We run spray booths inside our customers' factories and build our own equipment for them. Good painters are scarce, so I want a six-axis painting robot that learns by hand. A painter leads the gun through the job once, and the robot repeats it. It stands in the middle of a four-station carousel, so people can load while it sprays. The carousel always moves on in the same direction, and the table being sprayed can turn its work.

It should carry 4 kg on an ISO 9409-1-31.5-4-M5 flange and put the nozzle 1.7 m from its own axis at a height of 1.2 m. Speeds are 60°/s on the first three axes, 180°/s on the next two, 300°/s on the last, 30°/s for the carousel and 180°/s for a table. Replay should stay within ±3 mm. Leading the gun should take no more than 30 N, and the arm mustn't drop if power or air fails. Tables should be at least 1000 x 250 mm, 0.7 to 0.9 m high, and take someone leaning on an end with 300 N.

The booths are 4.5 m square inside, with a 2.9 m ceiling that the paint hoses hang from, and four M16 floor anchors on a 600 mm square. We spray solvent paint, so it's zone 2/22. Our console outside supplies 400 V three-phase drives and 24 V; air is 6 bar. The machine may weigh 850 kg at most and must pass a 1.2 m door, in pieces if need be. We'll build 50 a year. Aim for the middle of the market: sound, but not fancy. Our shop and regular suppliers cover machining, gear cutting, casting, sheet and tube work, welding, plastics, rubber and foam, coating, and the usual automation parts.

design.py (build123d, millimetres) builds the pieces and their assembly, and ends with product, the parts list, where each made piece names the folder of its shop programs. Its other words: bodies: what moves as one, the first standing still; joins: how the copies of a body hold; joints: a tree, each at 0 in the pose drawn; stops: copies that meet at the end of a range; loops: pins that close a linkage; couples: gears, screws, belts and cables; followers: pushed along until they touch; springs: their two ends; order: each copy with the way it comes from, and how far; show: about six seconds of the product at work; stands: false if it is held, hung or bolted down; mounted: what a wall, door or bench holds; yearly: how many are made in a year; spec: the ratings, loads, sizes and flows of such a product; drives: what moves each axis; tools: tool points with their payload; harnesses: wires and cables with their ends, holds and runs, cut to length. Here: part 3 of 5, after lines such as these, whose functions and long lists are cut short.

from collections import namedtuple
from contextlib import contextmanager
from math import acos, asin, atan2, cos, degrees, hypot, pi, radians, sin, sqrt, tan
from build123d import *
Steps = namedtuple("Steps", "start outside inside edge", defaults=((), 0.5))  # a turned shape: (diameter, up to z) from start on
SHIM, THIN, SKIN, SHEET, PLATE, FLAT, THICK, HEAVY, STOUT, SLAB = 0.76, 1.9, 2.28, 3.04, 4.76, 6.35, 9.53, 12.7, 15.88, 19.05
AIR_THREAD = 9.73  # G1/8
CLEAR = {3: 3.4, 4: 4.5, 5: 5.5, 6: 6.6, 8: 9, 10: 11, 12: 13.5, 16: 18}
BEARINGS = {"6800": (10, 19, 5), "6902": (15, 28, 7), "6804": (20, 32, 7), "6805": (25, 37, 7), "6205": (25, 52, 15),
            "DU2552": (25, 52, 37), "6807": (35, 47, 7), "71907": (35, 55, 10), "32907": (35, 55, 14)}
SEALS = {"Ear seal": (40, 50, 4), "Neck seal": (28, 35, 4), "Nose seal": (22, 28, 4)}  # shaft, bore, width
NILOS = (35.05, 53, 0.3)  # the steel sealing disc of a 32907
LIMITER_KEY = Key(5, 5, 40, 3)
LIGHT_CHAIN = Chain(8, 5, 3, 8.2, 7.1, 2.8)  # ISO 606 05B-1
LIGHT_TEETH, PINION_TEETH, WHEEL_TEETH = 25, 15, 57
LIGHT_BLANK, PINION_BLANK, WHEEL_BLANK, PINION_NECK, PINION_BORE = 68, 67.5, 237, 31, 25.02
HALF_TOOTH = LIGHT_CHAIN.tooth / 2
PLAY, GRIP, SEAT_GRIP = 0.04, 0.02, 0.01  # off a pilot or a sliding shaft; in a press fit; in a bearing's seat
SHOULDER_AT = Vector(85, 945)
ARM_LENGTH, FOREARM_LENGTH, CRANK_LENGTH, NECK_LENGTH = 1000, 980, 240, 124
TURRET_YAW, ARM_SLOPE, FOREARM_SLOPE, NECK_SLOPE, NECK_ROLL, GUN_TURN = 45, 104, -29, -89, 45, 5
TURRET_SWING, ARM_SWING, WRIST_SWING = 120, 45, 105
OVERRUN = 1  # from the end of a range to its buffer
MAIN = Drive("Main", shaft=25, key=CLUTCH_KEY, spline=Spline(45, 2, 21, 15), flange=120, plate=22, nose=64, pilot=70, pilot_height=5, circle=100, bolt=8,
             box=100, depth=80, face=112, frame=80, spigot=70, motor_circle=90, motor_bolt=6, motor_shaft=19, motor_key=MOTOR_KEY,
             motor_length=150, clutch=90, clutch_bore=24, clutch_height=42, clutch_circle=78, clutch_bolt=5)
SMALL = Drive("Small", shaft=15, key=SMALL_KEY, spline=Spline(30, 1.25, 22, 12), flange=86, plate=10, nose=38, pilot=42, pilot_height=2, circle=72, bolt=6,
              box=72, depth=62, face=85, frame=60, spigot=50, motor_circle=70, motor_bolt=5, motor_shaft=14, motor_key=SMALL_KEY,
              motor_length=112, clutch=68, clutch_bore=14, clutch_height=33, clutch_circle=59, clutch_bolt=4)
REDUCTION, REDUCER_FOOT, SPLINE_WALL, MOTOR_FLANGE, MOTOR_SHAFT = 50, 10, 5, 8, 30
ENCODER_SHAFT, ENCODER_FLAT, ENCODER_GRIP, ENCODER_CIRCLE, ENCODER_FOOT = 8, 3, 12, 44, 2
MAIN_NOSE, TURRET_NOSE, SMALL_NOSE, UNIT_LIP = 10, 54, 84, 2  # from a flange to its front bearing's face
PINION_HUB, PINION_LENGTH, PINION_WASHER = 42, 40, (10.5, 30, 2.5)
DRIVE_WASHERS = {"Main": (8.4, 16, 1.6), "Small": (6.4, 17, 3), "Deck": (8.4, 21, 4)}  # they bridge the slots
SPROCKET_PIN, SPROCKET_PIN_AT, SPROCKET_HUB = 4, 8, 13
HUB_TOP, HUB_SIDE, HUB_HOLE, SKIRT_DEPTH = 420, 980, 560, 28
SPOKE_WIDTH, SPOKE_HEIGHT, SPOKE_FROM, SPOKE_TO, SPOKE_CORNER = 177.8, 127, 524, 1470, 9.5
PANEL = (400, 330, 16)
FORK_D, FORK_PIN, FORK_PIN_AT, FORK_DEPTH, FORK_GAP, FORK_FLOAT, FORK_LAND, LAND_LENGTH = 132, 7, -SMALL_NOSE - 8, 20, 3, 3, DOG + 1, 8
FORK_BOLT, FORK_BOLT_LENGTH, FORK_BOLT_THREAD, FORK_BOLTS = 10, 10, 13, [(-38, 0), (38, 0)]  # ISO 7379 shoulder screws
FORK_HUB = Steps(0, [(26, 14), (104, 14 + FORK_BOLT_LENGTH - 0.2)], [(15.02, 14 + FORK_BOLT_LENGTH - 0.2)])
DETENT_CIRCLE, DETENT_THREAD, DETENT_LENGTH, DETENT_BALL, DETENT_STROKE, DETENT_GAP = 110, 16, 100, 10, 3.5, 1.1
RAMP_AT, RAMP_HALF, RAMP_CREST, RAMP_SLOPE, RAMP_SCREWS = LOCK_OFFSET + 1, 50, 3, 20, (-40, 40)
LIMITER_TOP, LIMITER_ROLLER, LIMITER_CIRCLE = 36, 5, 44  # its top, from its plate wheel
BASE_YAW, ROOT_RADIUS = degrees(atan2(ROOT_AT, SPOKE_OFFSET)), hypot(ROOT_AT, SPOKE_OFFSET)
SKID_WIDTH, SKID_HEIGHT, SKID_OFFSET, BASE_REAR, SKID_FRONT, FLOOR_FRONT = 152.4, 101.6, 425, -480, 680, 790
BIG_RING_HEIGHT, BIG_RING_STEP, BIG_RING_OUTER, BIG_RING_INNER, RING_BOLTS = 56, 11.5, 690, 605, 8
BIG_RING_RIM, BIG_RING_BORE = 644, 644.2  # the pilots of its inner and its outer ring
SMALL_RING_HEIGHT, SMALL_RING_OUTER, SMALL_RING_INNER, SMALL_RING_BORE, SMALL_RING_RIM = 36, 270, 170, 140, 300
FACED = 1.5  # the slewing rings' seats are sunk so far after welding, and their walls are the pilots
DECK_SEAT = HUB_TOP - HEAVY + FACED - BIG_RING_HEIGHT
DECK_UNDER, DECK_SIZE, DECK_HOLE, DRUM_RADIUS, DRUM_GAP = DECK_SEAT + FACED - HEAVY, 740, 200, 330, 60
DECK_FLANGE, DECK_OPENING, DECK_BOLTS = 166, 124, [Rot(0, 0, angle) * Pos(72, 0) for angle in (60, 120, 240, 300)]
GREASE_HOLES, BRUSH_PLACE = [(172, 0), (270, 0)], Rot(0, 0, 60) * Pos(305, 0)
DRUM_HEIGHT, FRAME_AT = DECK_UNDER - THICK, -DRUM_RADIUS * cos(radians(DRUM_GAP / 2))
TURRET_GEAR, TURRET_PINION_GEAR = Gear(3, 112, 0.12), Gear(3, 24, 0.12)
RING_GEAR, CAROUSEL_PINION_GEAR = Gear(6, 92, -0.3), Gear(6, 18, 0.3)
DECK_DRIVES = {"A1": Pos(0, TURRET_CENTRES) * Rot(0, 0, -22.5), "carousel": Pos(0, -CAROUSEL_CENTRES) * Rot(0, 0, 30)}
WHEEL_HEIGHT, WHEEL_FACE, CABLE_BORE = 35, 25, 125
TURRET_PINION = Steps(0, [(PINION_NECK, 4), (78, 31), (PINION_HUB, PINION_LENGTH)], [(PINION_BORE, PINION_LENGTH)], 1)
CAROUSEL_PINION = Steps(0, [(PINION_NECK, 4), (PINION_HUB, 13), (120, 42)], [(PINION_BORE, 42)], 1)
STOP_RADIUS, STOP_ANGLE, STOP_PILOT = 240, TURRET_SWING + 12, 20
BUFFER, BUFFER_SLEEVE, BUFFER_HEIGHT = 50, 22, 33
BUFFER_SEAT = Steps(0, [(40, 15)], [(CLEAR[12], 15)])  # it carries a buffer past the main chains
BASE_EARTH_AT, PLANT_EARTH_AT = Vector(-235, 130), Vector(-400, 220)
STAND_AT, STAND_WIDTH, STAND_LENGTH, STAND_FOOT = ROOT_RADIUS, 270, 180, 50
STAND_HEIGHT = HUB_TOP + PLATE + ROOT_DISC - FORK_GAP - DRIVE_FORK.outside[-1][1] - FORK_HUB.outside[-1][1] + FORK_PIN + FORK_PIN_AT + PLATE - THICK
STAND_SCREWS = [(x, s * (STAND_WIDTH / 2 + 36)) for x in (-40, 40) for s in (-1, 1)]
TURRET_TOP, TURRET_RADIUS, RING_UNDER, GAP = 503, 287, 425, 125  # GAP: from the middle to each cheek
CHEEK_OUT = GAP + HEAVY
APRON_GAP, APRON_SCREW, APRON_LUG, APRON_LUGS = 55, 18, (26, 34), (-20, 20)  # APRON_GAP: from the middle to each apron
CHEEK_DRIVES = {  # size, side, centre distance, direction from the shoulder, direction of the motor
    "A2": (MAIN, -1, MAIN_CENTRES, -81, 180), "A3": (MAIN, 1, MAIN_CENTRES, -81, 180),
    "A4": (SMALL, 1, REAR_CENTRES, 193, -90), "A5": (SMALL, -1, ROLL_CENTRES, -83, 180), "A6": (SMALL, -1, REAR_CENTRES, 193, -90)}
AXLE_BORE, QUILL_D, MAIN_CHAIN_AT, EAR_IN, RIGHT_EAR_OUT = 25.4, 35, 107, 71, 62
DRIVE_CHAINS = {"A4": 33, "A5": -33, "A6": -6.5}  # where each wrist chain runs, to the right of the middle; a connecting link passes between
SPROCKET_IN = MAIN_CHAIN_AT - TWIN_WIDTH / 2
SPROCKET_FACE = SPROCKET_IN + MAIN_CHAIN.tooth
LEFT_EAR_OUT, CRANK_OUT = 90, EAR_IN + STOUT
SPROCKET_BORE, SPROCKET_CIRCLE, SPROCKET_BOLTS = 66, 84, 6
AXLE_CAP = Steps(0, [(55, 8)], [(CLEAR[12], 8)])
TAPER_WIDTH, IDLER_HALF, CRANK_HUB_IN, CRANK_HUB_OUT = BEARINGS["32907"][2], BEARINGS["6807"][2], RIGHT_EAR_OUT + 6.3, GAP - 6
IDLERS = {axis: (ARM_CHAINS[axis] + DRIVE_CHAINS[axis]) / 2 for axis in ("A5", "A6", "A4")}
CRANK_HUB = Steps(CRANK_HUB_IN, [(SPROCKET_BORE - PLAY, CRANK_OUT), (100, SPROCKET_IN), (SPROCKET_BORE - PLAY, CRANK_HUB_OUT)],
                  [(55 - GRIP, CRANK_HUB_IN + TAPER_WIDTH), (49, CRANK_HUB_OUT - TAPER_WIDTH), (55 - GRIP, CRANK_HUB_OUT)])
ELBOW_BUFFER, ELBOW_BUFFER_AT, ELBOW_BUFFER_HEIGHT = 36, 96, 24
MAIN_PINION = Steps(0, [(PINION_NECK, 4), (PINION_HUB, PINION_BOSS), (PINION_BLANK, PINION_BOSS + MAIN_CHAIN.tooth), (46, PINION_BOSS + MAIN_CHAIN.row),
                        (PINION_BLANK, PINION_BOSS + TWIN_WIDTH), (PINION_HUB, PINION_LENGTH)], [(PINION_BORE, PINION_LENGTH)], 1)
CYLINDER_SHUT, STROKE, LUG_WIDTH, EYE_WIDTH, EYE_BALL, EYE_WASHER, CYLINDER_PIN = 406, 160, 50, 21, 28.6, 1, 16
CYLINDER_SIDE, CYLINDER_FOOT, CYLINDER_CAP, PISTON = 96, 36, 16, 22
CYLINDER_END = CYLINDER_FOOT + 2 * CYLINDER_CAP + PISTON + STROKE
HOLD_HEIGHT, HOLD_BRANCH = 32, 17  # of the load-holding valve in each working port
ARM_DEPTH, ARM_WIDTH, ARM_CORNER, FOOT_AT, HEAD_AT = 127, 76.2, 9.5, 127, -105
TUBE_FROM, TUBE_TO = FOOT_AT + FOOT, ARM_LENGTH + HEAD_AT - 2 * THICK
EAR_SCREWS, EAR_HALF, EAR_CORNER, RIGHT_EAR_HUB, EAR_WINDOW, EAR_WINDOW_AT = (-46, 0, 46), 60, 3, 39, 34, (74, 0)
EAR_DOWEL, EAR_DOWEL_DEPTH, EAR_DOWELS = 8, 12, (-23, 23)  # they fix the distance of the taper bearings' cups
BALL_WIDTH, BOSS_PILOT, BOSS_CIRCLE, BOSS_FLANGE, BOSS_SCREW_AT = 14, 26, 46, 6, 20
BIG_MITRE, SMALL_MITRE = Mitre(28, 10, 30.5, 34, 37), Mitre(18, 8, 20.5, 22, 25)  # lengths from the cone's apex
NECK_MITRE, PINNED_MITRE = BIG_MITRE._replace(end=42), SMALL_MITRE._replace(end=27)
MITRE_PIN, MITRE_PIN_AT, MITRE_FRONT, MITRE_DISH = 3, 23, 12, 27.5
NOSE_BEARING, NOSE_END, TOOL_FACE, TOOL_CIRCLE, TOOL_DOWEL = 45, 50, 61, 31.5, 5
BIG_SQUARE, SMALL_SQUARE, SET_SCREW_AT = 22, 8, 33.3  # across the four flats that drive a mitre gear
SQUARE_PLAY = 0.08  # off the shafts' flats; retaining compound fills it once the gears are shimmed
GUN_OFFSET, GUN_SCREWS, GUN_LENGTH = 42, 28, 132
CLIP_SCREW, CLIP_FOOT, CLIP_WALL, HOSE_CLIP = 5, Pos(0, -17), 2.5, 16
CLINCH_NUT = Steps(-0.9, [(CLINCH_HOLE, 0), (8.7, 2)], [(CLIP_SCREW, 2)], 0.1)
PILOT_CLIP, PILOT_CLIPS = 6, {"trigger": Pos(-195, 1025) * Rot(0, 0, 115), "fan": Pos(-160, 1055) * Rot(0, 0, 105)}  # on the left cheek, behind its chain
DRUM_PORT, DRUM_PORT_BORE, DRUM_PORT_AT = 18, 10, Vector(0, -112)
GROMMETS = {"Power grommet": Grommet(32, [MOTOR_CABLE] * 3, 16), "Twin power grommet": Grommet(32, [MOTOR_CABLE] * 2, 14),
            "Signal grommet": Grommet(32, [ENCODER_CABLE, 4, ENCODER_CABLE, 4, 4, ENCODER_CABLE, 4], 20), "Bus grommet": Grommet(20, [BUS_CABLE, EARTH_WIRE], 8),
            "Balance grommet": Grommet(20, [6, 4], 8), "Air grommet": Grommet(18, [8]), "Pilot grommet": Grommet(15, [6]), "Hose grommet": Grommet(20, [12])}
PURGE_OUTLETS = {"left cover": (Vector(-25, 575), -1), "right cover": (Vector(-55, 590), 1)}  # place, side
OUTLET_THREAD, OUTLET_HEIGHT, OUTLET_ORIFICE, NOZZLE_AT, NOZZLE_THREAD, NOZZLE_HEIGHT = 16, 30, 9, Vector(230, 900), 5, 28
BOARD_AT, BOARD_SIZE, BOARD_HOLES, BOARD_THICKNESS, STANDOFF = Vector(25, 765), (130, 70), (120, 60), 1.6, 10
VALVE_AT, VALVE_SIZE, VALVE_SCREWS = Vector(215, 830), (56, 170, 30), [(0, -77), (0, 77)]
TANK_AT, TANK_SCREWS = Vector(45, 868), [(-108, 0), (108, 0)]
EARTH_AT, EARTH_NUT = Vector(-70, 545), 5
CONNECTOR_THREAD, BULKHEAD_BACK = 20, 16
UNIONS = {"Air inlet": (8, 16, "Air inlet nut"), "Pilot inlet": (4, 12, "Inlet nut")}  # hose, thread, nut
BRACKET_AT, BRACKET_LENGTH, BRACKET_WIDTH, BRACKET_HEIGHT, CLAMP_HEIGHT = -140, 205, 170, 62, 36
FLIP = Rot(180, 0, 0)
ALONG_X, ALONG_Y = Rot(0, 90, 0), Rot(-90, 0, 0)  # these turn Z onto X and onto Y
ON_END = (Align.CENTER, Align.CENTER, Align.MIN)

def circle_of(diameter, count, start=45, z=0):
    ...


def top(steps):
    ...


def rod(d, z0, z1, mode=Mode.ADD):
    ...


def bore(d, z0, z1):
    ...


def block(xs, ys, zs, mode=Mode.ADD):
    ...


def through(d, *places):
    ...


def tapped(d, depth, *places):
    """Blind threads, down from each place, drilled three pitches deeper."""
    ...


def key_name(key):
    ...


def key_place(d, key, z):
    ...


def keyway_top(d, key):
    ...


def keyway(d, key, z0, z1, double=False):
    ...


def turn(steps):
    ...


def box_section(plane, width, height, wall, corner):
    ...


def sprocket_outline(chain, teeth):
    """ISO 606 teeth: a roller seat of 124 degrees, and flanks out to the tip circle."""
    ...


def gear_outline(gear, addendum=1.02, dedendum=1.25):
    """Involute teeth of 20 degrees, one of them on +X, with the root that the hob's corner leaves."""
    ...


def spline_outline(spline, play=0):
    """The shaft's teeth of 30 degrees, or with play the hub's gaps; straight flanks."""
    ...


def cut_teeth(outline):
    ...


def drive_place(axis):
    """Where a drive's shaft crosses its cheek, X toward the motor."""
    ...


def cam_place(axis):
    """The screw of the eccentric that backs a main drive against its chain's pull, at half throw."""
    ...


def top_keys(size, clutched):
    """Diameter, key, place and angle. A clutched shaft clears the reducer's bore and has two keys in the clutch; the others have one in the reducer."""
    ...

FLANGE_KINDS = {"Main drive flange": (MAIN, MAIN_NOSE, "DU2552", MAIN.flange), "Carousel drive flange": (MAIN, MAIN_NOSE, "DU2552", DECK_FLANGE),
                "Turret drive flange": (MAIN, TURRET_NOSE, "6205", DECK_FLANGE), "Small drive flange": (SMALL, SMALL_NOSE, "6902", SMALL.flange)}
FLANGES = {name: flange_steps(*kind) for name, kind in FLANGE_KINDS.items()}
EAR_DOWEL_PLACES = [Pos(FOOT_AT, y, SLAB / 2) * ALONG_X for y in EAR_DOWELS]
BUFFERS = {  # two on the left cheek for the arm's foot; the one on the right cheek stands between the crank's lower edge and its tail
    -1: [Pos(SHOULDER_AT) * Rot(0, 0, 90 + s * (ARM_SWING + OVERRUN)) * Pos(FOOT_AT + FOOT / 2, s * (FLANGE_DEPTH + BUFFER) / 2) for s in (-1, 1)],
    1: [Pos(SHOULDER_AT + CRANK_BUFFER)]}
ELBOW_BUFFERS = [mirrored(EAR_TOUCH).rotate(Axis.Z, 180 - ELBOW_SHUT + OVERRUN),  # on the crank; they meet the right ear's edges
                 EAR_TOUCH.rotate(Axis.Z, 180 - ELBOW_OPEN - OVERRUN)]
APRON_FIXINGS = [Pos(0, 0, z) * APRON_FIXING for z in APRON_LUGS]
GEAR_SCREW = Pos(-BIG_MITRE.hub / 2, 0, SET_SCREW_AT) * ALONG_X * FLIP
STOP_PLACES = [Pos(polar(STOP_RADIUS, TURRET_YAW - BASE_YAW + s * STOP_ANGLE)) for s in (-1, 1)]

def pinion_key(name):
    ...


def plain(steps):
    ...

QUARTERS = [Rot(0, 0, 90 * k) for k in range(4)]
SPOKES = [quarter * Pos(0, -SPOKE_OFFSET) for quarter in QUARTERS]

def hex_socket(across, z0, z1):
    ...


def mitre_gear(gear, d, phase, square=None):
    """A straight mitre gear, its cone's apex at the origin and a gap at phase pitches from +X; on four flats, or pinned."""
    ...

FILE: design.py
def make_big_mitre_gear():
    return mitre_gear(BIG_MITRE, 25, 0.25, BIG_SQUARE)


def make_neck_mitre_gear():
    return mitre_gear(NECK_MITRE, 25, 0.25, BIG_SQUARE)


def make_small_mitre_gear():
    return mitre_gear(SMALL_MITRE, 10, 0, SMALL_SQUARE)


def make_pinned_mitre_gear():
    return mitre_gear(PINNED_MITRE, 15, 0)


def make_carousel_ring_outer():
    with BuildPart() as ring:
        turn(Steps(0, [(716, BIG_RING_HEIGHT - BIG_RING_STEP)], [(BIG_RING_BORE, BIG_RING_HEIGHT - BIG_RING_STEP)]))
        through(CLEAR[10], *circle_of(BIG_RING_OUTER, RING_BOLTS))
    return ring.part


def make_carousel_ring_inner():
    with BuildPart() as ring:
        rod(BIG_RING_RIM, BIG_RING_STEP, BIG_RING_HEIGHT)
        tapped(10, 20, *circle_of(BIG_RING_INNER, RING_BOLTS, z=BIG_RING_HEIGHT))
        extrude(gear_outline(RING_GEAR, 1.25, 0.75), amount=BIG_RING_HEIGHT, dir=(0, 0, 1), mode=Mode.SUBTRACT)
    return ring.part


def make_turret_bearing_outer():
    with BuildPart() as ring:
        turn(Steps(0, [(SMALL_RING_RIM, SMALL_RING_HEIGHT)], [(222.2, SMALL_RING_HEIGHT)]))
        through(CLEAR[8], *circle_of(SMALL_RING_OUTER, RING_BOLTS, 22.5))
    return ring.part


def make_turret_bearing_inner():
    with BuildPart() as ring:
        turn(Steps(2, [(222, SMALL_RING_HEIGHT)], [(SMALL_RING_BORE, SMALL_RING_HEIGHT)]))
        tapped(10, 20, *circle_of(SMALL_RING_INNER, RING_BOLTS, 22.5, SMALL_RING_HEIGHT))
    return ring.part


def motor_seat(size):
    """The motor's face on a reducer: Z runs along the motor, -X away from the wall."""
    return Pos(size.face, 0, size.plate + size.depth / 2) * ALONG_X


def make_reducer(size):
    out, stage = size.plate + size.depth, size.face - size.box / 2
    with BuildPart() as case:
        with BuildSketch(Plane.XY.offset(size.plate)):
            RectangleRounded(size.box, size.box, 10)
        extrude(amount=size.depth)
        rod(size.flange, size.plate, size.plate + REDUCER_FOOT)
        with Locations(*circle_of(size.circle, 4, 0)):
            rod(2 * size.bolt, size.plate, size.plate + 2.6 * size.bolt)
        with BuildSketch(Plane(motor_seat(size))):
            RectangleRounded(size.frame, size.frame, 5)
        extrude(amount=-14)
        with Locations(motor_seat(size)):
            rod(size.spigot + 2, -stage, -14)
            bore(size.spigot, -4, 0)
            bore(size.motor_shaft + 20, -stage, 0)
            bore(size.motor_shaft + 3, -size.face, 0)
            with Locations(*circle_of(size.motor_circle, 4)):
                bore(size.motor_bolt, -14, 0)
        bore(size.pilot, size.plate, size.plate + size.pilot_height + 0.5)
        bore(size.shaft + 12.1, size.plate, out)
        bore(size.spline.d + 2 * SPLINE_WALL + 0.1, out - 0.3 * size.depth, out)
        bore(size.box - 16, size.plate + 0.26 * size.depth, out - 0.22 * size.depth)
        tapped(size.bolt, 1.8 * size.bolt, *(place * FLIP for place in circle_of(size.circle, 4, 0, size.plate)))
        tapped(size.clutch_bolt, 9, *circle_of(size.clutch_circle, 3, 60, out))
    return case.part


def make_reducer_input(size):
    """Keyed hub, planetary stage and hypoid pinion."""
    with BuildPart() as shaft:
        turn(Steps(size.shaft / 2 + 9 - size.face, [(size.motor_shaft + 2.9, size.box / 2 - size.face + 0.1), (size.motor_shaft + 18, -5)],
                   [(0, -MOTOR_SHAFT), (size.motor_shaft, -5)]))
        keyway(size.motor_shaft, size.motor_key, -MOTOR_SHAFT, 0)
    return shaft.part


def make_reducer_output(size):
    """Hollow shaft and crown wheel, with a keyway for a drive shaft and an inner spline for a clutch."""
    crown, end = size.plate + (size.depth - size.motor_shaft) / 2 - 2, size.plate + size.depth
    with BuildPart() as shaft:
        turn(Steps(size.plate + size.pilot_height + 3, [(size.shaft + 12, size.plate + 0.26 * size.depth + 0.1), (size.box - 20, crown),
                                                       (size.shaft + 12, end - 0.3 * size.depth), (size.spline.d + 2 * SPLINE_WALL, end)], [(size.shaft + PLAY, end)]))
        extrude(Pos(0, 0, end) * spline_outline(size.spline, SEAT_GRIP), amount=size.spline.length + 1, dir=(0, 0, -1), mode=Mode.SUBTRACT)
        keyway(size.shaft, size.key, 0, end)
    return shaft.part


def motor_socket(size):
    """The mouth of the M17 socket, from the motor's face."""
    return Pos(-size.frame / 2 - 12, 0, size.motor_length - 22) * ALONG_X * FLIP


def make_motor(size):
    """Flange, stator, brake and feedback cap."""
    length = size.motor_length
    with BuildPart() as case:
        with BuildSketch():
            RectangleRounded(size.frame, size.frame, 5)
        extrude(amount=MOTOR_FLANGE)
        through(CLEAR[size.motor_bolt], *circle_of(size.motor_circle, 4))
        with BuildSketch() as section:
            Rectangle(size.frame, size.frame)
            chamfer(section.vertices(), 0.31 * size.frame)
        extrude(amount=length)
        rod(size.spigot - PLAY, -3, 0)
        bore(size.motor_shaft + 0.1, -3, length - 8)
        bore(size.frame / 2 + 1, 16, 0.55 * length)
        bore(0.7 * size.frame, 0.65 * length, 0.65 * length + 4.2)
        with Locations(motor_socket(size)):
            rod(19, -12, 0)
    return case.part


def make_motor_rotor(size):
    """Shaft, magnets and brake disc."""
    d, length, key = size.motor_shaft, size.motor_length, size.motor_key
    with BuildPart() as rotor:
        turn(Steps(-MOTOR_SHAFT, [(d, 17), (size.frame / 2, 0.55 * length - 1), (d, 0.65 * length + 0.1), (0.7 * size.frame - 2, 0.65 * length + 4.1), (d, length - 9)]))
        block((0, keyway_top(d, key) - 0.2), (-key.width / 2, key.width / 2), (2 - MOTOR_SHAFT, 2 - MOTOR_SHAFT + key.length))
    return rotor.part


def clutch_port(size):
    return Pos(size.clutch / 2 + 10, 0, size.clutch_height / 2) * ALONG_X


def make_clutch(size):
    with BuildPart() as case:
        turn(Steps(0, [(size.clutch, size.clutch_height)], [(size.clutch_circle - 10, size.clutch_height - 4), (ENCODER_SHAFT + 2, size.clutch_height)], 1))
        through(CLEAR[size.clutch_bolt], *circle_of(size.clutch_circle, 3, 60))
        through(3, *circle_of(ENCODER_CIRCLE, 2, 90))
        with Locations(clutch_port(size)):
            rod(10, -12, 0)
    return case.part


def make_clutch_rotor(size):
    """Both toothed rings, engaged; the input's splined nose stands in the reducer's output, and passes over the shaft's keys."""
    end = size.clutch_height - 4.6
    with BuildPart() as rotor:
        turn(Steps(0.5, [(size.clutch_circle - 10.2, end)], [(size.clutch_bore + 0.02, end)]))
        extrude(Pos(0, 0, 1) * spline_outline(size.spline), amount=size.spline.length + 1, dir=(0, 0, -1))
        bore(size.clutch_bore + size.key.height + 1, -size.spline.length, 6)
        keyway(size.clutch_bore, size.key, 0, end, double=True)
    return rotor.part


ENCODER_SOCKET = Pos(30, 0, 17) * ALONG_X


def make_encoder():
    with BuildPart() as case:
        turn(Steps(0, [(50, ENCODER_FOOT), (36, 26)], [(16.1, ENCODER_GRIP + 4), (0, 26)]))
        through(CLEAR[3], *circle_of(ENCODER_CIRCLE, 2, 90))
        with Locations(ENCODER_SOCKET):
            rod(10, -14, 0)
    return case.part


def make_encoder_hub():
    with BuildPart() as hub:
        turn(Steps(0.1, [(16, ENCODER_GRIP + 3.9)], [(ENCODER_SHAFT, ENCODER_GRIP + 0.1), (0, ENCODER_GRIP + 3.9)]))
        block((ENCODER_FLAT, 5), (-4, 4), (0.1, ENCODER_GRIP + 1))
    return hub.part


def cylinder_port(pulls):
    return Pos(CYLINDER_END - CYLINDER_CAP / 2 if pulls else CYLINDER_FOOT + CYLINDER_CAP / 2, CYLINDER_SIDE / 2) * ALONG_Y


def make_balance_cylinder():
    """X runs from the rear eye along the rod."""
    with BuildPart() as barrel:
        with BuildSketch(Plane.YZ.offset(CYLINDER_FOOT)):
            RectangleRounded(CYLINDER_SIDE, CYLINDER_SIDE, 12)
            with PolarLocations(CYLINDER_SIDE / 2, 4):  # sensor grooves
                with Locations((0, -22), (0, 22)):
                    Rectangle(8, 6, mode=Mode.SUBTRACT)
        extrude(amount=CYLINDER_END - CYLINDER_FOOT)
        rod(32, -LUG_WIDTH / 2, LUG_WIDTH / 2)
        block((0, CYLINDER_FOOT), (-16, 16), (-LUG_WIDTH / 2, LUG_WIDTH / 2))
        through(CYLINDER_PIN, (0, 0))
        with Locations(ALONG_X):
            bore(80, CYLINDER_FOOT + CYLINDER_CAP, CYLINDER_END - CYLINDER_CAP)
            bore(20.1, CYLINDER_FOOT + 4, CYLINDER_END)
            bore(28, CYLINDER_FOOT + 4, CYLINDER_END - 5)
        with Locations(cylinder_port(True), cylinder_port(False)):
            bore(AIR_THREAD, -8, 0)
            bore(4, 8 - CYLINDER_SIDE / 2, 0)
    return barrel.part


def make_piston_rod():
    """The rod's eye is at the origin."""
    piston = CYLINDER_FOOT + CYLINDER_CAP - CYLINDER_SHUT
    with BuildPart() as ram:
        rod(42, -7.5, 7.5)
        with Locations(ALONG_X):
            rod(20, piston, -17)
            rod(79.9, piston, piston + PISTON)
        Sphere(EYE_BALL / 2 + 0.05, mode=Mode.SUBTRACT)
    return ram.part


def swivel_ball(d, width, pin):
    with BuildPart() as ball:
        Sphere(d / 2)
        rod(d + 1, -width / 2, width / 2, Mode.INTERSECT)
        through(pin + 0.05, (0, 0))
    return ball.part


def make_rod_eye_ball():
    return swivel_ball(EYE_BALL, EYE_WIDTH, CYLINDER_PIN)


def make_rod_end():
    """ISO 12240-4, male M10 along X."""
    with BuildPart() as eye:
        rod(28, -5.25, 5.25)
        with Locations(ALONG_X):
            rod(10, 11, 48)
        Sphere(9.55, mode=Mode.SUBTRACT)
    return eye.part


def make_rod_end_ball():
    return swivel_ball(19, BALL_WIDTH, 10)


def make_breather():
    with BuildPart() as silencer:
        with BuildSketch():
            RegularPolygon(6.5, 6, major_radius=False)
        extrude(amount=5)
        turn(Steps(-6, [(AIR_THREAD, 0), (11, 16)]))
    return silencer.part


def make_holding_valve():
    """A pilot-operated check valve: the pilot's fitting is on its axis, the working hose's on a swivel elbow beside it."""
    with BuildPart() as valve:
        turn(Steps(-6, [(AIR_THREAD, 0), (17, 18), (9, HOLD_HEIGHT)], [(4, 12), (0, HOLD_HEIGHT)]))
        with BuildSketch(Plane.XY.offset(18)):
            RegularPolygon(6.5, 6, major_radius=False)
        extrude(amount=6)
        bore(2.5, 20, HOLD_HEIGHT)
        with Locations((0, HOLD_BRANCH)):
            rod(12, 3, HOLD_HEIGHT - 8)
        with Locations(Pos(0, 0, 9) * ALONG_Y):
            rod(10, 5, HOLD_BRANCH)
            bore(3.5, 0, HOLD_BRANCH)
        with Locations((0, HOLD_BRANCH)):
            bore(4, 6, HOLD_HEIGHT)
    return valve.part


def make_buffer(d, height):
    return plain(Steps(0.5, [(d, height - 0.5)], [(BUFFER_SLEEVE, height - 0.5)]))


def make_detent():
    """The mouth is on z = 0."""
    with BuildPart() as body:
        turn(Steps(0, [(DETENT_THREAD, DETENT_LENGTH)], [(DETENT_BALL - 0.3, 0.2), (DETENT_BALL + 0.1, DETENT_BALL), (0, DETENT_LENGTH)]))
        hex_socket(8, DETENT_LENGTH - 7, DETENT_LENGTH)
    return body.part


def make_detent_ball():
    with BuildPart() as ball:
        Sphere(DETENT_BALL / 2)
    return ball.part


def make_limiter_hub():
    """Keyed hub, cage with two rollers, disc springs and ring nut."""
    with BuildPart() as hub:
        turn(Steps(-SPROCKET_HUB, [(42, -9), (36, HALF_TOOTH), (52, 20), (44, 27), (50, LIMITER_TOP)], [(15.02, LIMITER_TOP)]))
        keyway(SMALL.shaft, LIMITER_KEY, -SPROCKET_HUB, LIMITER_TOP)
        with Locations(*circle_of(LIMITER_CIRCLE, 2)):
            rod(LIMITER_ROLLER, -HALF_TOOTH, HALF_TOOTH)
    return hub.part


def make_limiter_wheel():
    with BuildPart() as wheel:
        turn(Steps(-9, [(52, -HALF_TOOTH), (LIGHT_BLANK, HALF_TOOTH)], [(36, HALF_TOOTH)]))
        with Locations(*circle_of(LIMITER_CIRCLE, 2)):
            bore(LIMITER_ROLLER, -HALF_TOOTH, HALF_TOOTH)
        cut_teeth(sprocket_outline(LIGHT_CHAIN, LIGHT_TEETH))
    return wheel.part


def make_shoulder_screw():
    """ISO 7379, the shoulder's foot on z = 0."""
    with BuildPart() as screw:
        turn(Steps(-FORK_BOLT_THREAD, [(8, 0), (FORK_BOLT, FORK_BOLT_LENGTH), (16, FORK_BOLT_LENGTH + 7)], edge=0.2))
        hex_socket(5, FORK_BOLT_LENGTH + 3, FORK_BOLT_LENGTH + 7)
    return screw.part


def make_earth_brush():
    """A threaded holder, and the sprung carbon that wipes the carousel's ring."""
    with BuildPart() as brush:
        with BuildSketch():
            RegularPolygon(8.5, 6, major_radius=False)
        extrude(amount=-12)
        rod(12, 0, HEAVY + 4)
        rod(6, 0, HEAVY - FACED + BIG_RING_STEP)
    return brush.part


def make_spoke_plug():
    with BuildPart() as plug:
        with BuildSketch(Plane.YZ):
            RectangleRounded(SPOKE_WIDTH, SPOKE_HEIGHT, SPOKE_CORNER)
        extrude(amount=4)
        extrude(box_section(Plane.YZ, SPOKE_WIDTH - 2 * PLATE, SPOKE_HEIGHT - 2 * PLATE, 3, SPOKE_CORNER - PLATE), amount=-20)
    return plug.part


def make_work_panel():
    with BuildPart() as panel:
        Box(*PANEL, align=ON_END)
    return panel.part


GUN_PORTS, GUN_PORT_PITCH = Rot(0, 0, 90) * Pos(0, 32, 38) * ALONG_Y, 13


def make_spray_gun():
    """Piston body, fluid head, air cap with two horns, fan knob and four hose fittings."""
    with BuildPart() as gun:
        with BuildSketch():
            RectangleRounded(50, 44, 6)
        extrude(amount=82)
        turn(Steps(82, [(30, 98), (40, 116), (28, GUN_LENGTH - 8), (6, GUN_LENGTH - 4)], edge=1.5))
        with Locations((-10, 0, GUN_LENGTH - 10), (10, 0, GUN_LENGTH - 10)):
            Box(6, 9, 10, align=ON_END)
        with Locations(Pos(0, -22, 64) * ALONG_Y * FLIP):
            rod(8, 0, 8)
            rod(15, 8, 18)
        with Locations(GUN_PORTS), GridLocations(0, GUN_PORT_PITCH, 1, 4):
            rod(12, -10, 0)
        tapped(6, 12, *(place * FLIP for place in circle_of(GUN_SCREWS, 2, 90)))
    return gun.part


def clip_eye(d):
    return Pos(0, 0, d / 2 + CLIP_WALL + 0.2) * ALONG_X


def make_hose_clip(d):
    """A P-clip round a bundle along X."""
    with BuildPart() as band:
        block((-8, 8), (CLIP_FOOT.position.Y - 7, 0), (0, CLIP_WALL))
        with Locations(clip_eye(d)):
            rod(d + 2 * CLIP_WALL, -8, 8)
            bore(d, -8, 8)
        through(CLEAR[CLIP_SCREW], CLIP_FOOT)
    return band.part


def grommet_bores(name):
    return circle_of(GROMMETS[name].circle, len(GROMMETS[name].bores), 0)


def make_grommet(name):
    """A slit insert, drawn as its hole squeezes it onto the cables."""
    hole, bores, _ = GROMMETS[name]
    with BuildPart() as insert:
        turn(Steps(-HEAVY, [(hole, 0), (hole + 8, 4)], edge=1))
        for d, place in zip(bores, grommet_bores(name)):
            through(d, place)
    return insert.part

def make_drum_grommet():
    return plain(Steps(-PLATE - 1, [(DRUM_PORT, 0), (DRUM_PORT + 6, 2)], [(DRUM_PORT_BORE, 2)]))


def make_earth_stud():
    with BuildPart() as stud:
        with BuildSketch(Plane.XY, Plane.XY.offset(EARTH_NUT + 1.2)):
            RegularPolygon(5, 6, major_radius=False)
        extrude(amount=EARTH_NUT)
        rod(6, -9, 14)
    return stud.part


def make_clinch_nut():
    return plain(CLINCH_NUT)


def make_standoff():
    with BuildPart() as post:
        with BuildSketch():
            RegularPolygon(2.75, 6, major_radius=False)
        extrude(amount=STANDOFF)
        rod(3, -6, 0)
        bore(3, STANDOFF - 7, STANDOFF)
    return post.part


VALVE_PORTS = {name: Pos(x, y, VALVE_SIZE[2] + 8) for name, x, y in (
    ("A2", 18, -60), ("A5", 18, -44), ("A6", 18, -28), ("A3", 0, -60), ("purge", -18, -60), ("supply", -18, -42), ("socket", -18, -24),
    ("A4", -18, -6), ("tank", -18, 38), ("shoulder", -18, 10), ("crank", 0, 2), ("trigger", 0, -43), ("fan", 0, -26),
    ("shoulder pilot", -18, 24), ("crank pilot", 0, -12))}


def make_valve_block():
    """Two balance regulators, the clutch, pilot and gun valves, a check valve, three pressure switches and two purge throttles on one manifold."""
    height = VALVE_SIZE[2]
    with BuildPart() as manifold:
        Box(*VALVE_SIZE, align=ON_END)
        with Locations((9, 27), (9, 56)):
            rod(27, height, height + 30)
            rod(20, height + 30, height + 48)
        block((9, 27), (-19, 9), (height, height + 26))
        with Locations(*(Pos(VALVE_SIZE[0] / 2, y, height / 2) * ALONG_X for y in (-5, 27, 56))):  # the switches: clutch air, and each balancer
            rod(18, 0, 28)
        with Locations((-18, 60)):  # the right cover's purge air comes out of this silencer
            rod(11, height, height + 20)
        with Locations(*VALVE_PORTS.values()):
            rod(11, -8, 0)
        through(CLEAR[6], *VALVE_SCREWS)
    return manifold.part


TANK_PORT = Pos(55, 0, 82)


def make_air_tank():
    with BuildPart() as tank:
        with Locations(Pos(0, 0, 38) * ALONG_X):
            rod(70, -96, 96)
        fillet(tank.edges().filter_by(GeomType.CIRCLE), 20)
        with Locations(Pos(0, 0, 38) * ALONG_X):
            bore(66, -82, 82)
        block((TANK_SCREWS[0][0] - 9, TANK_SCREWS[1][0] + 9), (-12, 12), (0, 4))
        with Locations(TANK_PORT):
            rod(12, -10.5, 0)
            bore(4, -14, 0)
        through(CLEAR[6], *TANK_SCREWS)
    return tank.part


def bulkhead(thread, across):
    with BuildSketch(mode=Mode.PRIVATE) as hexagon:
        RegularPolygon(across / 2, 6, major_radius=False)
    extrude(hexagon.sketch, amount=6)
    rod(thread, -BULKHEAD_BACK, 20)


def make_connector():
    with BuildPart() as housing:
        bulkhead(CONNECTOR_THREAD, 24)
        bore(15, 10, 20)
    return housing.part


def make_purge_nozzle():
    """A blind stud, a sintered diffuser and a push-in fitting."""
    with BuildPart() as nozzle:
        with BuildSketch():
            RegularPolygon(6.5, 6, major_radius=False)
        extrude(amount=6)
        rod(NOZZLE_THREAD, -6, 0)
        rod(12, 0, NOZZLE_HEIGHT)
        bore(3, 8, NOZZLE_HEIGHT)
        through(4, Pos(0, 0, 12) * ALONG_X)
    return nozzle.part


def make_purge_outlet():
    """Air passes a flap, then an orifice with a spark barrier. The tap lies between the two, so it has pressure only while air flows out."""
    with BuildPart() as outlet:
        with BuildSketch():
            RegularPolygon(11, 6, major_radius=False)
        extrude(amount=OUTLET_HEIGHT - 10)
        rod(OUTLET_THREAD, -HEAVY, 0)
        rod(10, 0, OUTLET_HEIGHT)
        bore(12, -HEAVY, OUTLET_HEIGHT - 13)
        through(2.5, (0, 0))
        with Locations(Pos(0, 0, 10) * ALONG_Y * FLIP):
            bore(OUTLET_ORIFICE, 0, OUTLET_THREAD)
    return outlet.part


def make_union(name):
    hose, thread, _ = UNIONS[name]
    with BuildPart() as union:
        bulkhead(thread, thread + 3)
        through(hose - 1.5, (0, 0))
        bore(hose, 6, 20)
    return union.part


BASE, PLAN = Rot(0, 0, BASE_YAW), Rot(0, 0, TURRET_YAW)
TURRET = PLAN * Rot(90, 0, 0)
SHOULDER = TURRET * Pos(SHOULDER_AT)
ARM, CRANK = SHOULDER * Rot(0, 0, ARM_SLOPE), SHOULDER * Rot(0, 0, FOREARM_SLOPE)
ELBOW = ARM * Pos(ARM_LENGTH, 0)
FOREARM = ELBOW * Rot(0, 0, FOREARM_SLOPE - ARM_SLOPE)
YOKE = CRANK * Pos(CRANK_LENGTH, 0) * Rot(0, 0, ARM_SLOPE - FOREARM_SLOPE)
NOSE = FOREARM * Pos(FOREARM_LENGTH, 0)
WRIST = NOSE * Rot(0, 0, NECK_SLOPE - FOREARM_SLOPE)
NECK = WRIST * ALONG_X
ROLL = NECK * Rot(0, 0, NECK_ROLL)
ROLL_FLATS = ROLL * Rot(0, 0, -45)
HEAD = WRIST * Pos(NECK_LENGTH, 0) * Rot(NECK_ROLL, 0, 0) * ALONG_Y
TOOL = HEAD * Rot(0, 0, GUN_TURN)
GUN = TOOL * Pos(GUN_OFFSET, 0, TOOL_FACE + FLAT)
FRAME = BASE * Plane((FRAME_AT, 0, THICK + DRUM_HEIGHT / 2), (0, -1, 0), (-1, 0, 0)).location
PANEL_FACE = FRAME * Pos(0, 0, FLAT + PLATE)
HATCH_FACE = Rot(0, 0, 180) * PANEL_FACE
BRACKET = BASE * Pos(FRAME_AT - FLAT, 0, THICK + DRUM_HEIGHT / 2 + BRACKET_AT)

# ======== The assembly, step by step: each copy's place, body, joins and way in
PLACES, STANDARD, BODIES, JOINS, ORDER = {}, {}, {"base": []}, [], [[]]
JOINTS, COUPLES, LOOPS, STOPS, FOLLOWERS, SPRINGS, DRIVES, NAMED = [], [], [], [], [], [], {}, {}
X, Y, Z = Vector(1, 0, 0), Vector(0, 1, 0), Vector(0, 0, 1)


def point(place):
    return [round(v, 4) for v in place.position]


def way(place, along=Z):
    return [round(v, 7) for v in (place * Pos(along)).position - place.position]


def up(place, z):
    return place * Pos(0, 0, z)


def beside(place, side, z=0):
    """On the right (1) or left (-1), with Z pointing outward."""
    return up(place if side > 0 else place * FLIP, z)


def enter(piece, place, body):
    PLACES.setdefault(piece, []).append(place)
    copy = f"{piece}-{len(PLACES[piece])}"
    BODIES.setdefault(body, []).append(copy)
    return copy


def step(copies, place, *moves):
    """The moves lead from the place outward: a vector in its own axes, a list in the product's."""
    ORDER[-1].append({"put": copies, "path": [move if isinstance(move, list) else way(place, move) for move in moves or [60 * Z]]})


def put(piece, place, body, *moves, axes=None, **joins):
    copy = enter(piece, place, body)
    step([copy], place if axes is None else axes, *moves)
    for kind, others in joins.items():
        JOINS.extend([copy, other, kind] for other in ([others] if isinstance(others, str) else others))
    return copy


@contextmanager
def group(name, place, *moves):
    ORDER.append([])
    yield
    steps = ORDER.pop()
    ORDER[-1].append({"group": name, "steps": steps})
    step(["@" + name], place, *moves)


def screws(kind, d, length, frame, places, body, *moves):
    """All screws are set with medium thread locker."""
    piece = f"{kind} screw M{d}x{length}"
    standard = {"Cap": "ISO4762", "Button": "ISO7380", "Sunk": "ISO10642", "Hex": "ISO4017", "Set": "ISO4026"}[kind]
    STANDARD[piece] = {"bought": f"{standard} M{d}x{length}"}
    places = [frame * (place if isinstance(place, Location) else Pos(Vector(place))) for place in places]
    copies = [enter(piece, place, body) for place in places]
    step(copies, places[0], *(moves or [(length + 2) * Z]))
    return copies


def bearing(number, place, inner, outer, seat=None, travel=30):
    """Both rings, each on its body; the outer ring is pressed into its seat."""
    rings = []
    for ring, body in (("inner", inner), ("outer", outer)):
        STANDARD[f"Bearing {number} {ring}"] = {"bought": f"BEARING {number}"}
        rings.append(enter(f"Bearing {number} {ring}", place, body))
    step(rings, place, travel * Z)
    JOINS.append([rings[1], seat, "press"])
    return rings[0]


def bearing_pair(number, place, steps, inner, outer, seat, spacer=None):
    """One bearing flush with each end of a turned piece, and a spacer between inner rings that a screw clamps."""
    width = BEARINGS[number][2]
    first = bearing(number, up(place, top(steps) - width), inner, outer, seat)
    if spacer:
        put(spacer, place, inner, -80 * Z)
    return [first, bearing(number, up(place, steps.start + width) * FLIP, inner, outer, seat)]


def fit_key(seat, place, body, shaft, *moves):
    d, key, z, angle = seat
    return put(key_name(key), place * Rot(0, 0, angle) * key_place(d, key, z), body, *(moves or [8 * Z]), press=shaft)


def cross_pin(place, body, shaft, d=SPROCKET_PIN, length=24):
    return put(f"Spring pin {d}x{length}", up(place * ALONG_X, -length / 2), body, (length + 2) * Z, press=shaft)


def pinned_sprocket(place, body, shaft, move):
    sprocket = put("Sprocket", place, body, move)
    cross_pin(up(place, SPROCKET_PIN_AT), body, shaft)
    return sprocket


def fit_buffer(place, *moves, screw=45):
    step([enter("Buffer sleeve", place, "turret"), enter("Buffer", place, "turret")], place, *moves)
    screws("Cap", 12, screw, up(place, BUFFER_HEIGHT), [(0, 0)], "turret", *moves)


def fit_elbow_buffer(place):
    buffer = enter("Elbow buffer", place, "crank")
    step([enter("Elbow buffer sleeve", place, "crank"), buffer], place)
    screws("Cap", 8, 35, up(place, ELBOW_BUFFER_HEIGHT), [(0, 0)], "crank")
    return buffer


def fit_small_gear(place, body, *moves, axes=None):
    """On four flats, and held by a screw in its shaft's end."""
    gear, front = put("Small mitre gear", place, body, *moves, axes=axes), up(place, MITRE_FRONT) * FLIP
    aside = [way(axes, moves[-1])] if axes else []
    put("Gear washer", front, body, 10 * Z, *aside)
    screws("Button", 4, 8, up(front, 1), [(0, 0)], body, 10 * Z, *aside)
    return gear


def fit_big_gear(piece, place, body, *moves, axes=None):
    """On four flats, and held by a flat-point set screw."""
    gear = put(piece, place, body, *moves, axes=axes)
    screws("Set", 4, 5, place * GEAR_SCREW, [(0, 0, -1 - SQUARE_PLAY / 2)], body, 40 * Z)
    return gear


def hinge(name, on, moves, place, **more):
    JOINTS.append({"name": name, "type": "hinge", "on": on, "moves": moves, "at": point(place), "axis": way(place), **more})


def slide(name, on, place, low, high, **more):
    JOINTS.append({"name": name, "type": "slide", "on": on, "moves": name, "at": point(place), "axis": way(place), "range": [low, high], **more})


def stops(name, copy, buffers):
    """The two buffers that copy meets just beyond the ends of a hinge's range, when the arm is led by hand."""
    limits = next(joint["range"] for joint in JOINTS if joint["name"] == name)
    STOPS.extend({"joint": name, "at": limit + s * OVERRUN, "between": [copy, buffer]} for limit, s, buffer in zip(limits, (-1, 1), buffers))


def couple(follows, drive, ratio, follower, driver, **more):
    COUPLES.append({"follows": follows, "drive": drive, "ratio": ratio, "between": [follower, driver], **more})


def thread_chain(piece, place, body, follows, drive, ratio=1):
    chain = enter(piece, place, body)
    ORDER[-1].append({"put": [chain], "in_place": "threaded"})
    couple(follows, drive, ratio, NAMED[follows], NAMED[drive], belt=chain)


def fit_drive(axis, flange, shaft, at, carrier, wall=0, clutched=True, side=1, way_in=(180 * Z,), behind=(), pinion=()):
    """A drive is built on the bench, and bolted on from the wall's other side; one that brings its pinion along, from its own. Gives its shaft."""
    size, nose, number, _ = FLANGE_KINDS[flange]
    body, rotor, name = f"{axis} shaft", f"{axis} rotor", size.name
    seat, out, back, bolts = at * motor_seat(size), up(at, size.plate + size.depth), beside(at, -1, wall), circle_of(size.circle, 4, 0)
    unit = DRIVES[axis] = {"size": size, "seat": seat, "out": out, "end": up(out, size.clutch_height)}
    with group(f"{axis} drive", at, *way_in):
        housing = put(flange, at * Rot(0, 0, 45), carrier)
        if number == "DU2552":
            rings = [bearing(number, up(at, -nose), body, carrier, housing, 60)]
        else:
            rings = bearing_pair(number, at, FLANGES[flange], body, carrier, housing, "Drive spacer" if size is MAIN else None)
        spindle = put(shaft, at, body, 150 * Z, press=rings)
        if not clutched:
            fit_key(*top_keys(size, False), at, body, spindle)
        gears = [enter(f"{name} reducer", at, carrier), enter(f"{name} reducer input", seat, rotor), enter(f"{name} reducer output", at, body)]
        step(gears, at, 150 * Z)
        unit["motor"] = [enter(f"{name} motor", seat, carrier), enter(f"{name} motor rotor", seat, rotor)]
        step(unit["motor"], seat)
        screws("Cap", size.motor_bolt, 20, seat, circle_of(size.motor_circle, 4, z=MOTOR_FLANGE), carrier)
        if clutched:
            for key_seat in top_keys(size, True):
                fit_key(key_seat, at, body, spindle)
            unit["clutch"], teeth = enter(f"{name} clutch", out, carrier), enter(f"{name} clutch rotor", out, body)
            step([unit["clutch"], teeth], at, 70 * Z)
            screws("Cap", size.clutch_bolt, 10 * size.clutch_bolt, unit["end"], circle_of(size.clutch_circle, 3, 60), carrier)
            unit["encoder"], hub = enter("Encoder", unit["end"], carrier), enter("Encoder hub", unit["end"], body)
            step([unit["encoder"], hub], at)
            screws("Cap", 3, 6, unit["end"], circle_of(ENCODER_CIRCLE, 2, 90, ENCODER_FOOT), carrier)
        if pinion:
            screws("Cap", size.bolt, 35, back, bolts, carrier)
            fit_pinion(axis, *pinion, at, nose, spindle)
    if pinion:
        step([enter("Deck drive washer", up(at, size.plate) * bolt, carrier) for bolt in DECK_BOLTS], at, *behind)
        screws("Cap", size.bolt, 35, up(at, size.plate + DRIVE_WASHERS["Deck"][2]), DECK_BOLTS, carrier, *behind)
    else:
        washer = DRIVE_WASHERS[name][2]
        step([enter(f"{name} drive washer", back * bolt, carrier) for bolt in bolts], back, *behind)
        screws("Cap", size.bolt, 5 * round((washer + wall + size.plate + 1.6 * size.bolt) / 5), up(back, washer), bolts, carrier, *behind)
    hinge(body, carrier, body, beside(at, side))
    hinge(rotor, carrier, rotor, seat)
    couple(rotor, body, REDUCTION * side, gears[1], gears[2], unit=True)
    return spindle


def fit_pinion(axis, piece, steps, at, nose, shaft, *moves):
    """Its screw draws the pinion and the stack of inner rings against the shaft's collar."""
    body, place = f"{axis} shaft", beside(at, -1, nose)
    fit_key(pinion_key(shaft.rpartition("-")[0]), at, body, shaft, 5 * Z, 45 * X)
    NAMED[body] = put(piece, place, body, *moves)
    put("Pinion washer", up(place, top(steps)), body, *moves)
    screws("Cap", 10, 20, up(place, top(steps) + PINION_WASHER[2]), [(0, 0)], body, *moves)


def build_base():
    seat = up(BASE, DECK_SEAT)
    with group("base", BASE):
        floor = NAMED["floor"] = put("Floor plate", BASE, "base")
        shells = [put("Drum", up(BASE * Rot(0, 0, angle), THICK), "base", weld=floor) for angle in (90, -90)]  # MAG fillet welds, here and on all steel
        frames = [put("Panel frame", Rot(0, 0, angle) * FRAME, "base", weld=[floor, *shells]) for angle in (0, 180)]
        deck = put("Deck", up(BASE, DECK_UNDER), "base", weld=shells + frames)
        for place in STOP_PLACES:
            put("Stop post", up(seat, FACED) * place, "base", weld=deck)
        for s in (-1, 1):
            put("Skid", BASE * Pos(0, s * SKID_OFFSET, SKID_HEIGHT / 2), "base", s * 60 * Y, weld=floor)
    NAMED["base earth"] = put("Earth stud", up(BASE * Pos(BASE_EARTH_AT), THICK), "base", 150 * Z, -60 * Y, -200 * X)
    put("Earth stud", up(BASE * Pos(PLANT_EARTH_AT), THICK), "base")  # for the booth's own protective conductor
    step([enter("Turret bearing outer", seat, "base"), enter("Turret bearing inner", up(PLAN, DECK_SEAT), "turret")], BASE)
    screws("Cap", 8, 45, seat, circle_of(SMALL_RING_OUTER, RING_BOLTS, 22.5, SMALL_RING_HEIGHT), "base")
    NAMED["carousel"] = enter("Carousel ring inner", seat, "carousel")
    step([enter("Carousel ring outer", seat, "base"), NAMED["carousel"]], BASE, 150 * Z)
    screws("Hex", 10, 55, seat, circle_of(BIG_RING_OUTER, RING_BOLTS, z=BIG_RING_HEIGHT - BIG_RING_STEP), "base")
    put("Earth brush", up(BASE, DECK_UNDER) * BRUSH_PLACE, "base", -100 * Z, -260 * Y, 300 * X, axes=BASE)
    with group("hub", BASE, 150 * Z):
        plate = put("Hub plate", Pos(0, 0, HUB_TOP - HEAVY), "carousel")
        for quarter in QUARTERS:
            put("Hub skirt", quarter * Pos(0, HUB_SIDE / 2 - PLATE, HUB_TOP - HEAVY - SKIRT_DEPTH / 2) * ALONG_Y, "carousel", weld=plate)
    screws("Sunk", 10, 30, BASE, circle_of(BIG_RING_INNER, RING_BOLTS, z=HUB_TOP), "carousel")
    hinge("carousel", "base", "carousel", seat)


def build_deck_drives():
    """They go in and out through the hatch, with the turret in place and the table's drive off its four screws."""
    for axis, name, steps, drop, lane in (("A1", "Turret", TURRET_PINION, 134, 27), ("carousel", "Carousel", CAROUSEL_PINION, 180, -41)):
        out = way(BASE, (lane - DECK_DRIVES[axis].position.Y) * Y), way(BASE, 600 * X)
        fit_drive(axis, f"{name} drive flange", f"{name} drive shaft", up(BASE, DECK_UNDER) * DECK_DRIVES[axis] * FLIP, "base",
                  clutched=axis == "A1", side=-1, way_in=(drop * Z, *out), behind=(200 * Z, *out), pinion=(f"{name} pinion", steps))
    couple("A1 shaft", "A1 turret", -TURRET_GEAR.teeth / TURRET_PINION_GEAR.teeth, NAMED["A1 shaft"], NAMED["A1 turret"])
    couple("carousel shaft", "carousel", RING_GEAR.teeth / CAROUSEL_PINION_GEAR.teeth, NAMED["carousel shaft"], NAMED["carousel"])


def build_table_drive():
    """The fork's servo gives the table at the spraying place its angle, and stands at a half or whole turn while the carousel moves."""
    stand = BASE * Pos(STAND_AT, 0, THICK + STAND_HEIGHT) * Rot(0, 180, 0)
    hub = up(stand, PLATE + FORK_PIN_AT + FORK_PIN) * FLIP
    fork = up(hub, top(FORK_HUB))
    with group("table drive stand", BASE, 135 * Y, 420 * X):
        put("Drive stand", stand, "base")
        cam = put("Release cam", stand * Plane((RAMP_AT + HEAVY / 2, 0, 0), Y, -X).location, "base", 60 * Y)
        screws("Cap", 6, 16, up(stand, PLATE), [(RAMP_AT, y) for y in RAMP_SCREWS], "base")
        shaft = fit_drive("table", "Small drive flange", "Table drive shaft", up(stand, PLATE), "base", PLATE, clutched=False)
        put("Fork hub", hub, "table shaft")
        cross_pin(up(hub * Rot(0, 0, 180), FORK_PIN), "table shaft", shaft)
        NAMED["fork"] = put("Drive fork", fork, "fork")  # on a greased face
        step([enter("Shoulder screw", fork * Pos(*bolt) * FLIP, "fork") for bolt in FORK_BOLTS], fork, -26 * Z, 200 * Y)
    feet = BASE * Pos(STAND_AT, 0, THICK + PLATE)
    step([enter("Deck drive washer", feet * Pos(*place), "base") for place in STAND_SCREWS], feet, 20 * Z, 300 * X)
    screws("Cap", 8, 16, up(feet, DRIVE_WASHERS["Deck"][2]), STAND_SCREWS, "base", 20 * Z, 300 * X)
    slide("fork", "table shaft", fork * ALONG_X, -FORK_FLOAT, FORK_FLOAT, after={"carousel": 45})  # free between stations; at one, the dogs place it
    FOLLOWERS.extend({"joint": f"lock {k + 1}", "between": [NAMED["bolt", k], cam], "toward": -1} for k in range(len(SPOKES)))
    couple("table shaft", f"root shaft {SPRAYING + 1}", -1, NAMED["fork"], NAMED["dogs", SPRAYING][0])


def build_turret():
    seat = DECK_SEAT + SMALL_RING_HEIGHT
    NAMED["A1 turret"] = put("Turret wheel", up(BASE, seat), "turret")
    put("Turret neck", up(PLAN, seat + WHEEL_HEIGHT), "turret")
    with group("turret frame", PLAN):  # the cheeks are welded with a mandrel through their bores
        floor = put("Turret floor", up(PLAN, TURRET_TOP - HEAVY), "turret")
        put("Turret ring", up(PLAN * Rot(0, 0, 180), RING_UNDER), "turret", -30 * Z, weld=floor)
        for s, piece, z in ((1, "Right cheek", GAP), (-1, "Left cheek", -CHEEK_OUT)):
            NAMED["cheek", s] = put(piece, up(TURRET, z), "turret", 60 * Y, weld=floor)
            apron = up(TURRET, s * (GAP + APRON_GAP) / 2)
            for lug in APRON_LUGS:
                put("Apron lug", up(apron, lug - HEAVY / 2), "turret", 60 * X, weld=floor)
            put("Apron", apron, "turret", 60 * X, weld=NAMED["cheek", s])
            screws("Button", 5, 10, apron, APRON_FIXINGS, "turret")
        fit_buffer(PLAN * Pos(STOP_RADIUS, 0, TURRET_TOP - HEAVY) * FLIP, 110 * Z)  # it meets the stop posts
    screws("Cap", 10, 130, PLAN, circle_of(SMALL_RING_INNER, RING_BOLTS, 22.5, TURRET_TOP), "turret")
    hinge("A1 turret", "base", "turret", up(PLAN, seat), range=[-TURRET_SWING, TURRET_SWING])
    for axis, (size, s, *_) in CHEEK_DRIVES.items():
        at, body = beside(TURRET * drive_place(axis), s, CHEEK_OUT), f"{axis} shaft"
        if size is MAIN:
            between_aprons = GAP * Z, way(TURRET, 400 * X)
            shaft = fit_drive(axis, "Main drive flange", "Main drive shaft", at, "turret", HEAVY, side=s, behind=between_aprons)
            fit_pinion(axis, "Main pinion", MAIN_PINION, at, MAIN_NOSE, shaft, *between_aprons)
            cam = TURRET * cam_place(axis)
            put("Tension cam", up(cam, s * (CHEEK_OUT + THICK / 2) - THICK / 2), "turret", s * 200 * Z)
            screws("Cap", 8, 20, beside(cam, s, CHEEK_OUT + THICK), [(0, 0)], "turret", 200 * Z)
        else:
            shaft = fit_drive(axis, "Small drive flange", "Gun drive shaft" if axis == "A6" else "Wrist drive shaft", at, "turret", HEAVY,
                              side=s, behind=(75 * Z, way(TURRET, 400 * (Y - X))))
            place = up(at, abs(DRIVE_CHAINS[axis]) - CHEEK_OUT)
            if axis == "A6":
                NAMED[body] = pinned_sprocket(place, body, shaft, -16 * Z)
            else:
                NAMED[body] = pinned_sprocket(place * FLIP, body, shaft, 25 * Z)
    for name, (place, s) in PURGE_OUTLETS.items():
        NAMED["outlet", name] = put("Purge outlet", beside(TURRET * Pos(place), -s, -GAP), "turret", GAP * Z, way(TURRET, 400 * X))
    wall, out = up(TURRET, -GAP), (40 * Z, 200 * Y)
    for name, place in PILOT_CLIPS.items():
        NAMED["clip", name] = put("Pilot clip", wall * place, "turret", *out, axes=TURRET)
    screws("Button", CLIP_SCREW, 10, up(wall, CLIP_WALL), [(place * CLIP_FOOT).position for place in PILOT_CLIPS.values()], "turret", *out)
    for s, places in BUFFERS.items():
        for place in places:
            foot, moves = beside(TURRET * place, -s, -GAP), (70 * Z, way(TURRET, Vector(400, 0, -40) if s > 0 else 400 * Y))
            put("Buffer seat", foot, "turret", *moves)
            fit_buffer(up(foot, top(BUFFER_SEAT)), *moves, screw=60)


def thread_on_quill(piece, z):
    put(piece, up(SHOULDER, z), "turret", 2 * GAP * Z)


def build_ear(side, piece, out):
    with group(piece.lower(), ARM, 2 * GAP * Z):
        ear = put(piece, beside(ARM, side, out - SLAB), "lower arm")
        for place in EAR_DOWEL_PLACES:
            put("Ear dowel", up(beside(ARM, side, out - SLAB) * place, -EAR_DOWEL_DEPTH), "lower arm", press=ear)
        bearing("32907", beside(ARM, side, out - TAPER_WIDTH), "turret", "lower arm", ear)
        put("Ear seal", beside(ARM, side, out - SLAB + SEALS["Ear seal"][2]) * FLIP, "lower arm", press=ear)
        if side < 0:
            put("Sprocket ring", ARM * FLIP, "lower arm")
            NAMED["A2 shoulder"] = put("Main sprocket", beside(ARM, -1, SPROCKET_IN), "lower arm")
            screws("Cap", 8, 30, beside(ARM, -1, SPROCKET_FACE), circle_of(SPROCKET_CIRCLE, SPROCKET_BOLTS, 0), "lower arm")
    NAMED["ear", side] = ear


def build_crank():
    with group("crank", CRANK):
        crank = put("Crank", up(CRANK, EAR_IN), "crank")
        put("Crank pin", CRANK * Pos(CRANK_LENGTH, 0), "crank", -30 * Z, weld=crank)
        hub = put("Crank hub", CRANK, "crank")
        NAMED["crank"] = put("Main sprocket", up(CRANK, SPROCKET_IN), "crank")
        screws("Cap", 8, 30, up(CRANK, SPROCKET_FACE), circle_of(SPROCKET_CIRCLE, SPROCKET_BOLTS, 0), "crank")
        put("Crank spacer", up(SHOULDER, CRANK_HUB_IN + TAPER_WIDTH), "turret")  # faced to take the pair's play out
        bearing_pair("32907", CRANK, CRANK_HUB, "turret", "crank", hub)
        NAMED["elbow buffers"] = [fit_elbow_buffer(beside(CRANK * Pos(place), -1, -EAR_IN)) for place in ELBOW_BUFFERS]


def build_shoulder():
    """Ears, idlers and crank are stacked on the quill at the bench; the whole arm is then lowered between the cheeks, and the axle ties them.

    The foot's dowels set the cups' distance. At a trial clamping the right ear's spacer is faced to it, for 0 to 0.05 of preload.
    """
    ears = ((-1, "Left ear", LEFT_EAR_OUT), (1, "Right ear", RIGHT_EAR_OUT))
    with group("shoulder", TURRET, 350 * Y):
        put("Quill", SHOULDER, "turret")
        thread_on_quill("Sealing disc", -LEFT_EAR_OUT - NILOS[2])
        build_ear(*ears[0])
        thread_on_quill("Left ear spacer", TAPER_WIDTH - LEFT_EAR_OUT)
        for axis, z in IDLERS.items():
            body, place = f"{axis} shoulder idler", up(SHOULDER, z)
            with group(body, place, 2 * GAP * Z):
                NAMED[body] = put("Shoulder idler", place, body)
                for s in (-1, 1):
                    bearing("6807", beside(place, s), "turret", body, NAMED[body])
            hinge(body, "turret", body, place)
            thread_on_quill("Right ear spacer" if axis == "A4" else "Idler spacer", z + IDLER_HALF)
        build_ear(*ears[1])
        for piece, z in (("Sealing disc", RIGHT_EAR_OUT), ("Crank collar", RIGHT_EAR_OUT + NILOS[2]), ("Sealing disc", CRANK_HUB_IN - NILOS[2])):
            thread_on_quill(piece, z)
        build_crank()
        thread_on_quill("Sealing disc", CRANK_HUB_OUT)
        thread_on_quill("Crank collar", CRANK_HUB_OUT + NILOS[2])
        with group("lower arm", ARM, 60 * X):
            foot = put("Arm foot", ARM * Pos(FOOT_AT, 0) * ALONG_X, "lower arm")
            tube = put("Arm tube", ARM, "lower arm", 60 * X, weld=foot)  # TIG welds, here and on all aluminium
            put("Arm flange", ARM * Pos(TUBE_TO, 0) * ALONG_X, "lower arm", weld=tube)
        for s, _, out in ears:
            screws("Cap", 8, 40, ARM * Pos(TUBE_FROM, 0, s * (out - SLAB / 2)) * ALONG_X, [(0, y) for y in EAR_SCREWS], "lower arm")
    put("Axle", SHOULDER, "turret", -290 * Z)
    put("Axle cap", up(SHOULDER, CHEEK_OUT), "turret")
    screws("Cap", 12, 30, up(SHOULDER, CHEEK_OUT + top(AXLE_CAP)), [(0, 0)], "turret")  # it draws the stack tight
    hinge("A2 shoulder", "turret", "lower arm", SHOULDER, range=[90 - ARM_SLOPE - ARM_SWING, 90 - ARM_SLOPE + ARM_SWING])
    hinge("crank", "turret", "crank", up(SHOULDER, MAIN_CHAIN_AT))
    for eye, link in NAMED["eyes"]:
        put("Eye washer", up(eye, -EYE_WIDTH / 2 - EYE_WASHER), link, -30 * Y, -500 * X, axes=TURRET)
        screws("Hex", CYLINDER_PIN, 40, up(eye, EYE_WIDTH / 2), [(0, 0)], link, 41 * Z, way(TURRET, 350 * X))
    for axis, (size, s, _, direction, _) in CHEEK_DRIVES.items():
        line = SHOULDER * Rot(0, 0, direction)
        if size is MAIN:
            thread_chain("Main chain", up(line, s * MAIN_CHAIN_AT), "turret", f"{axis} shaft", "crank" if s > 0 else "A2 shoulder", WHEEL_TEETH / PINION_TEETH)
        else:
            thread_chain("Roll chain" if axis == "A5" else "Rear chain", up(line, DRIVE_CHAINS[axis]), "turret", f"{axis} shaft", f"{axis} shoulder idler")
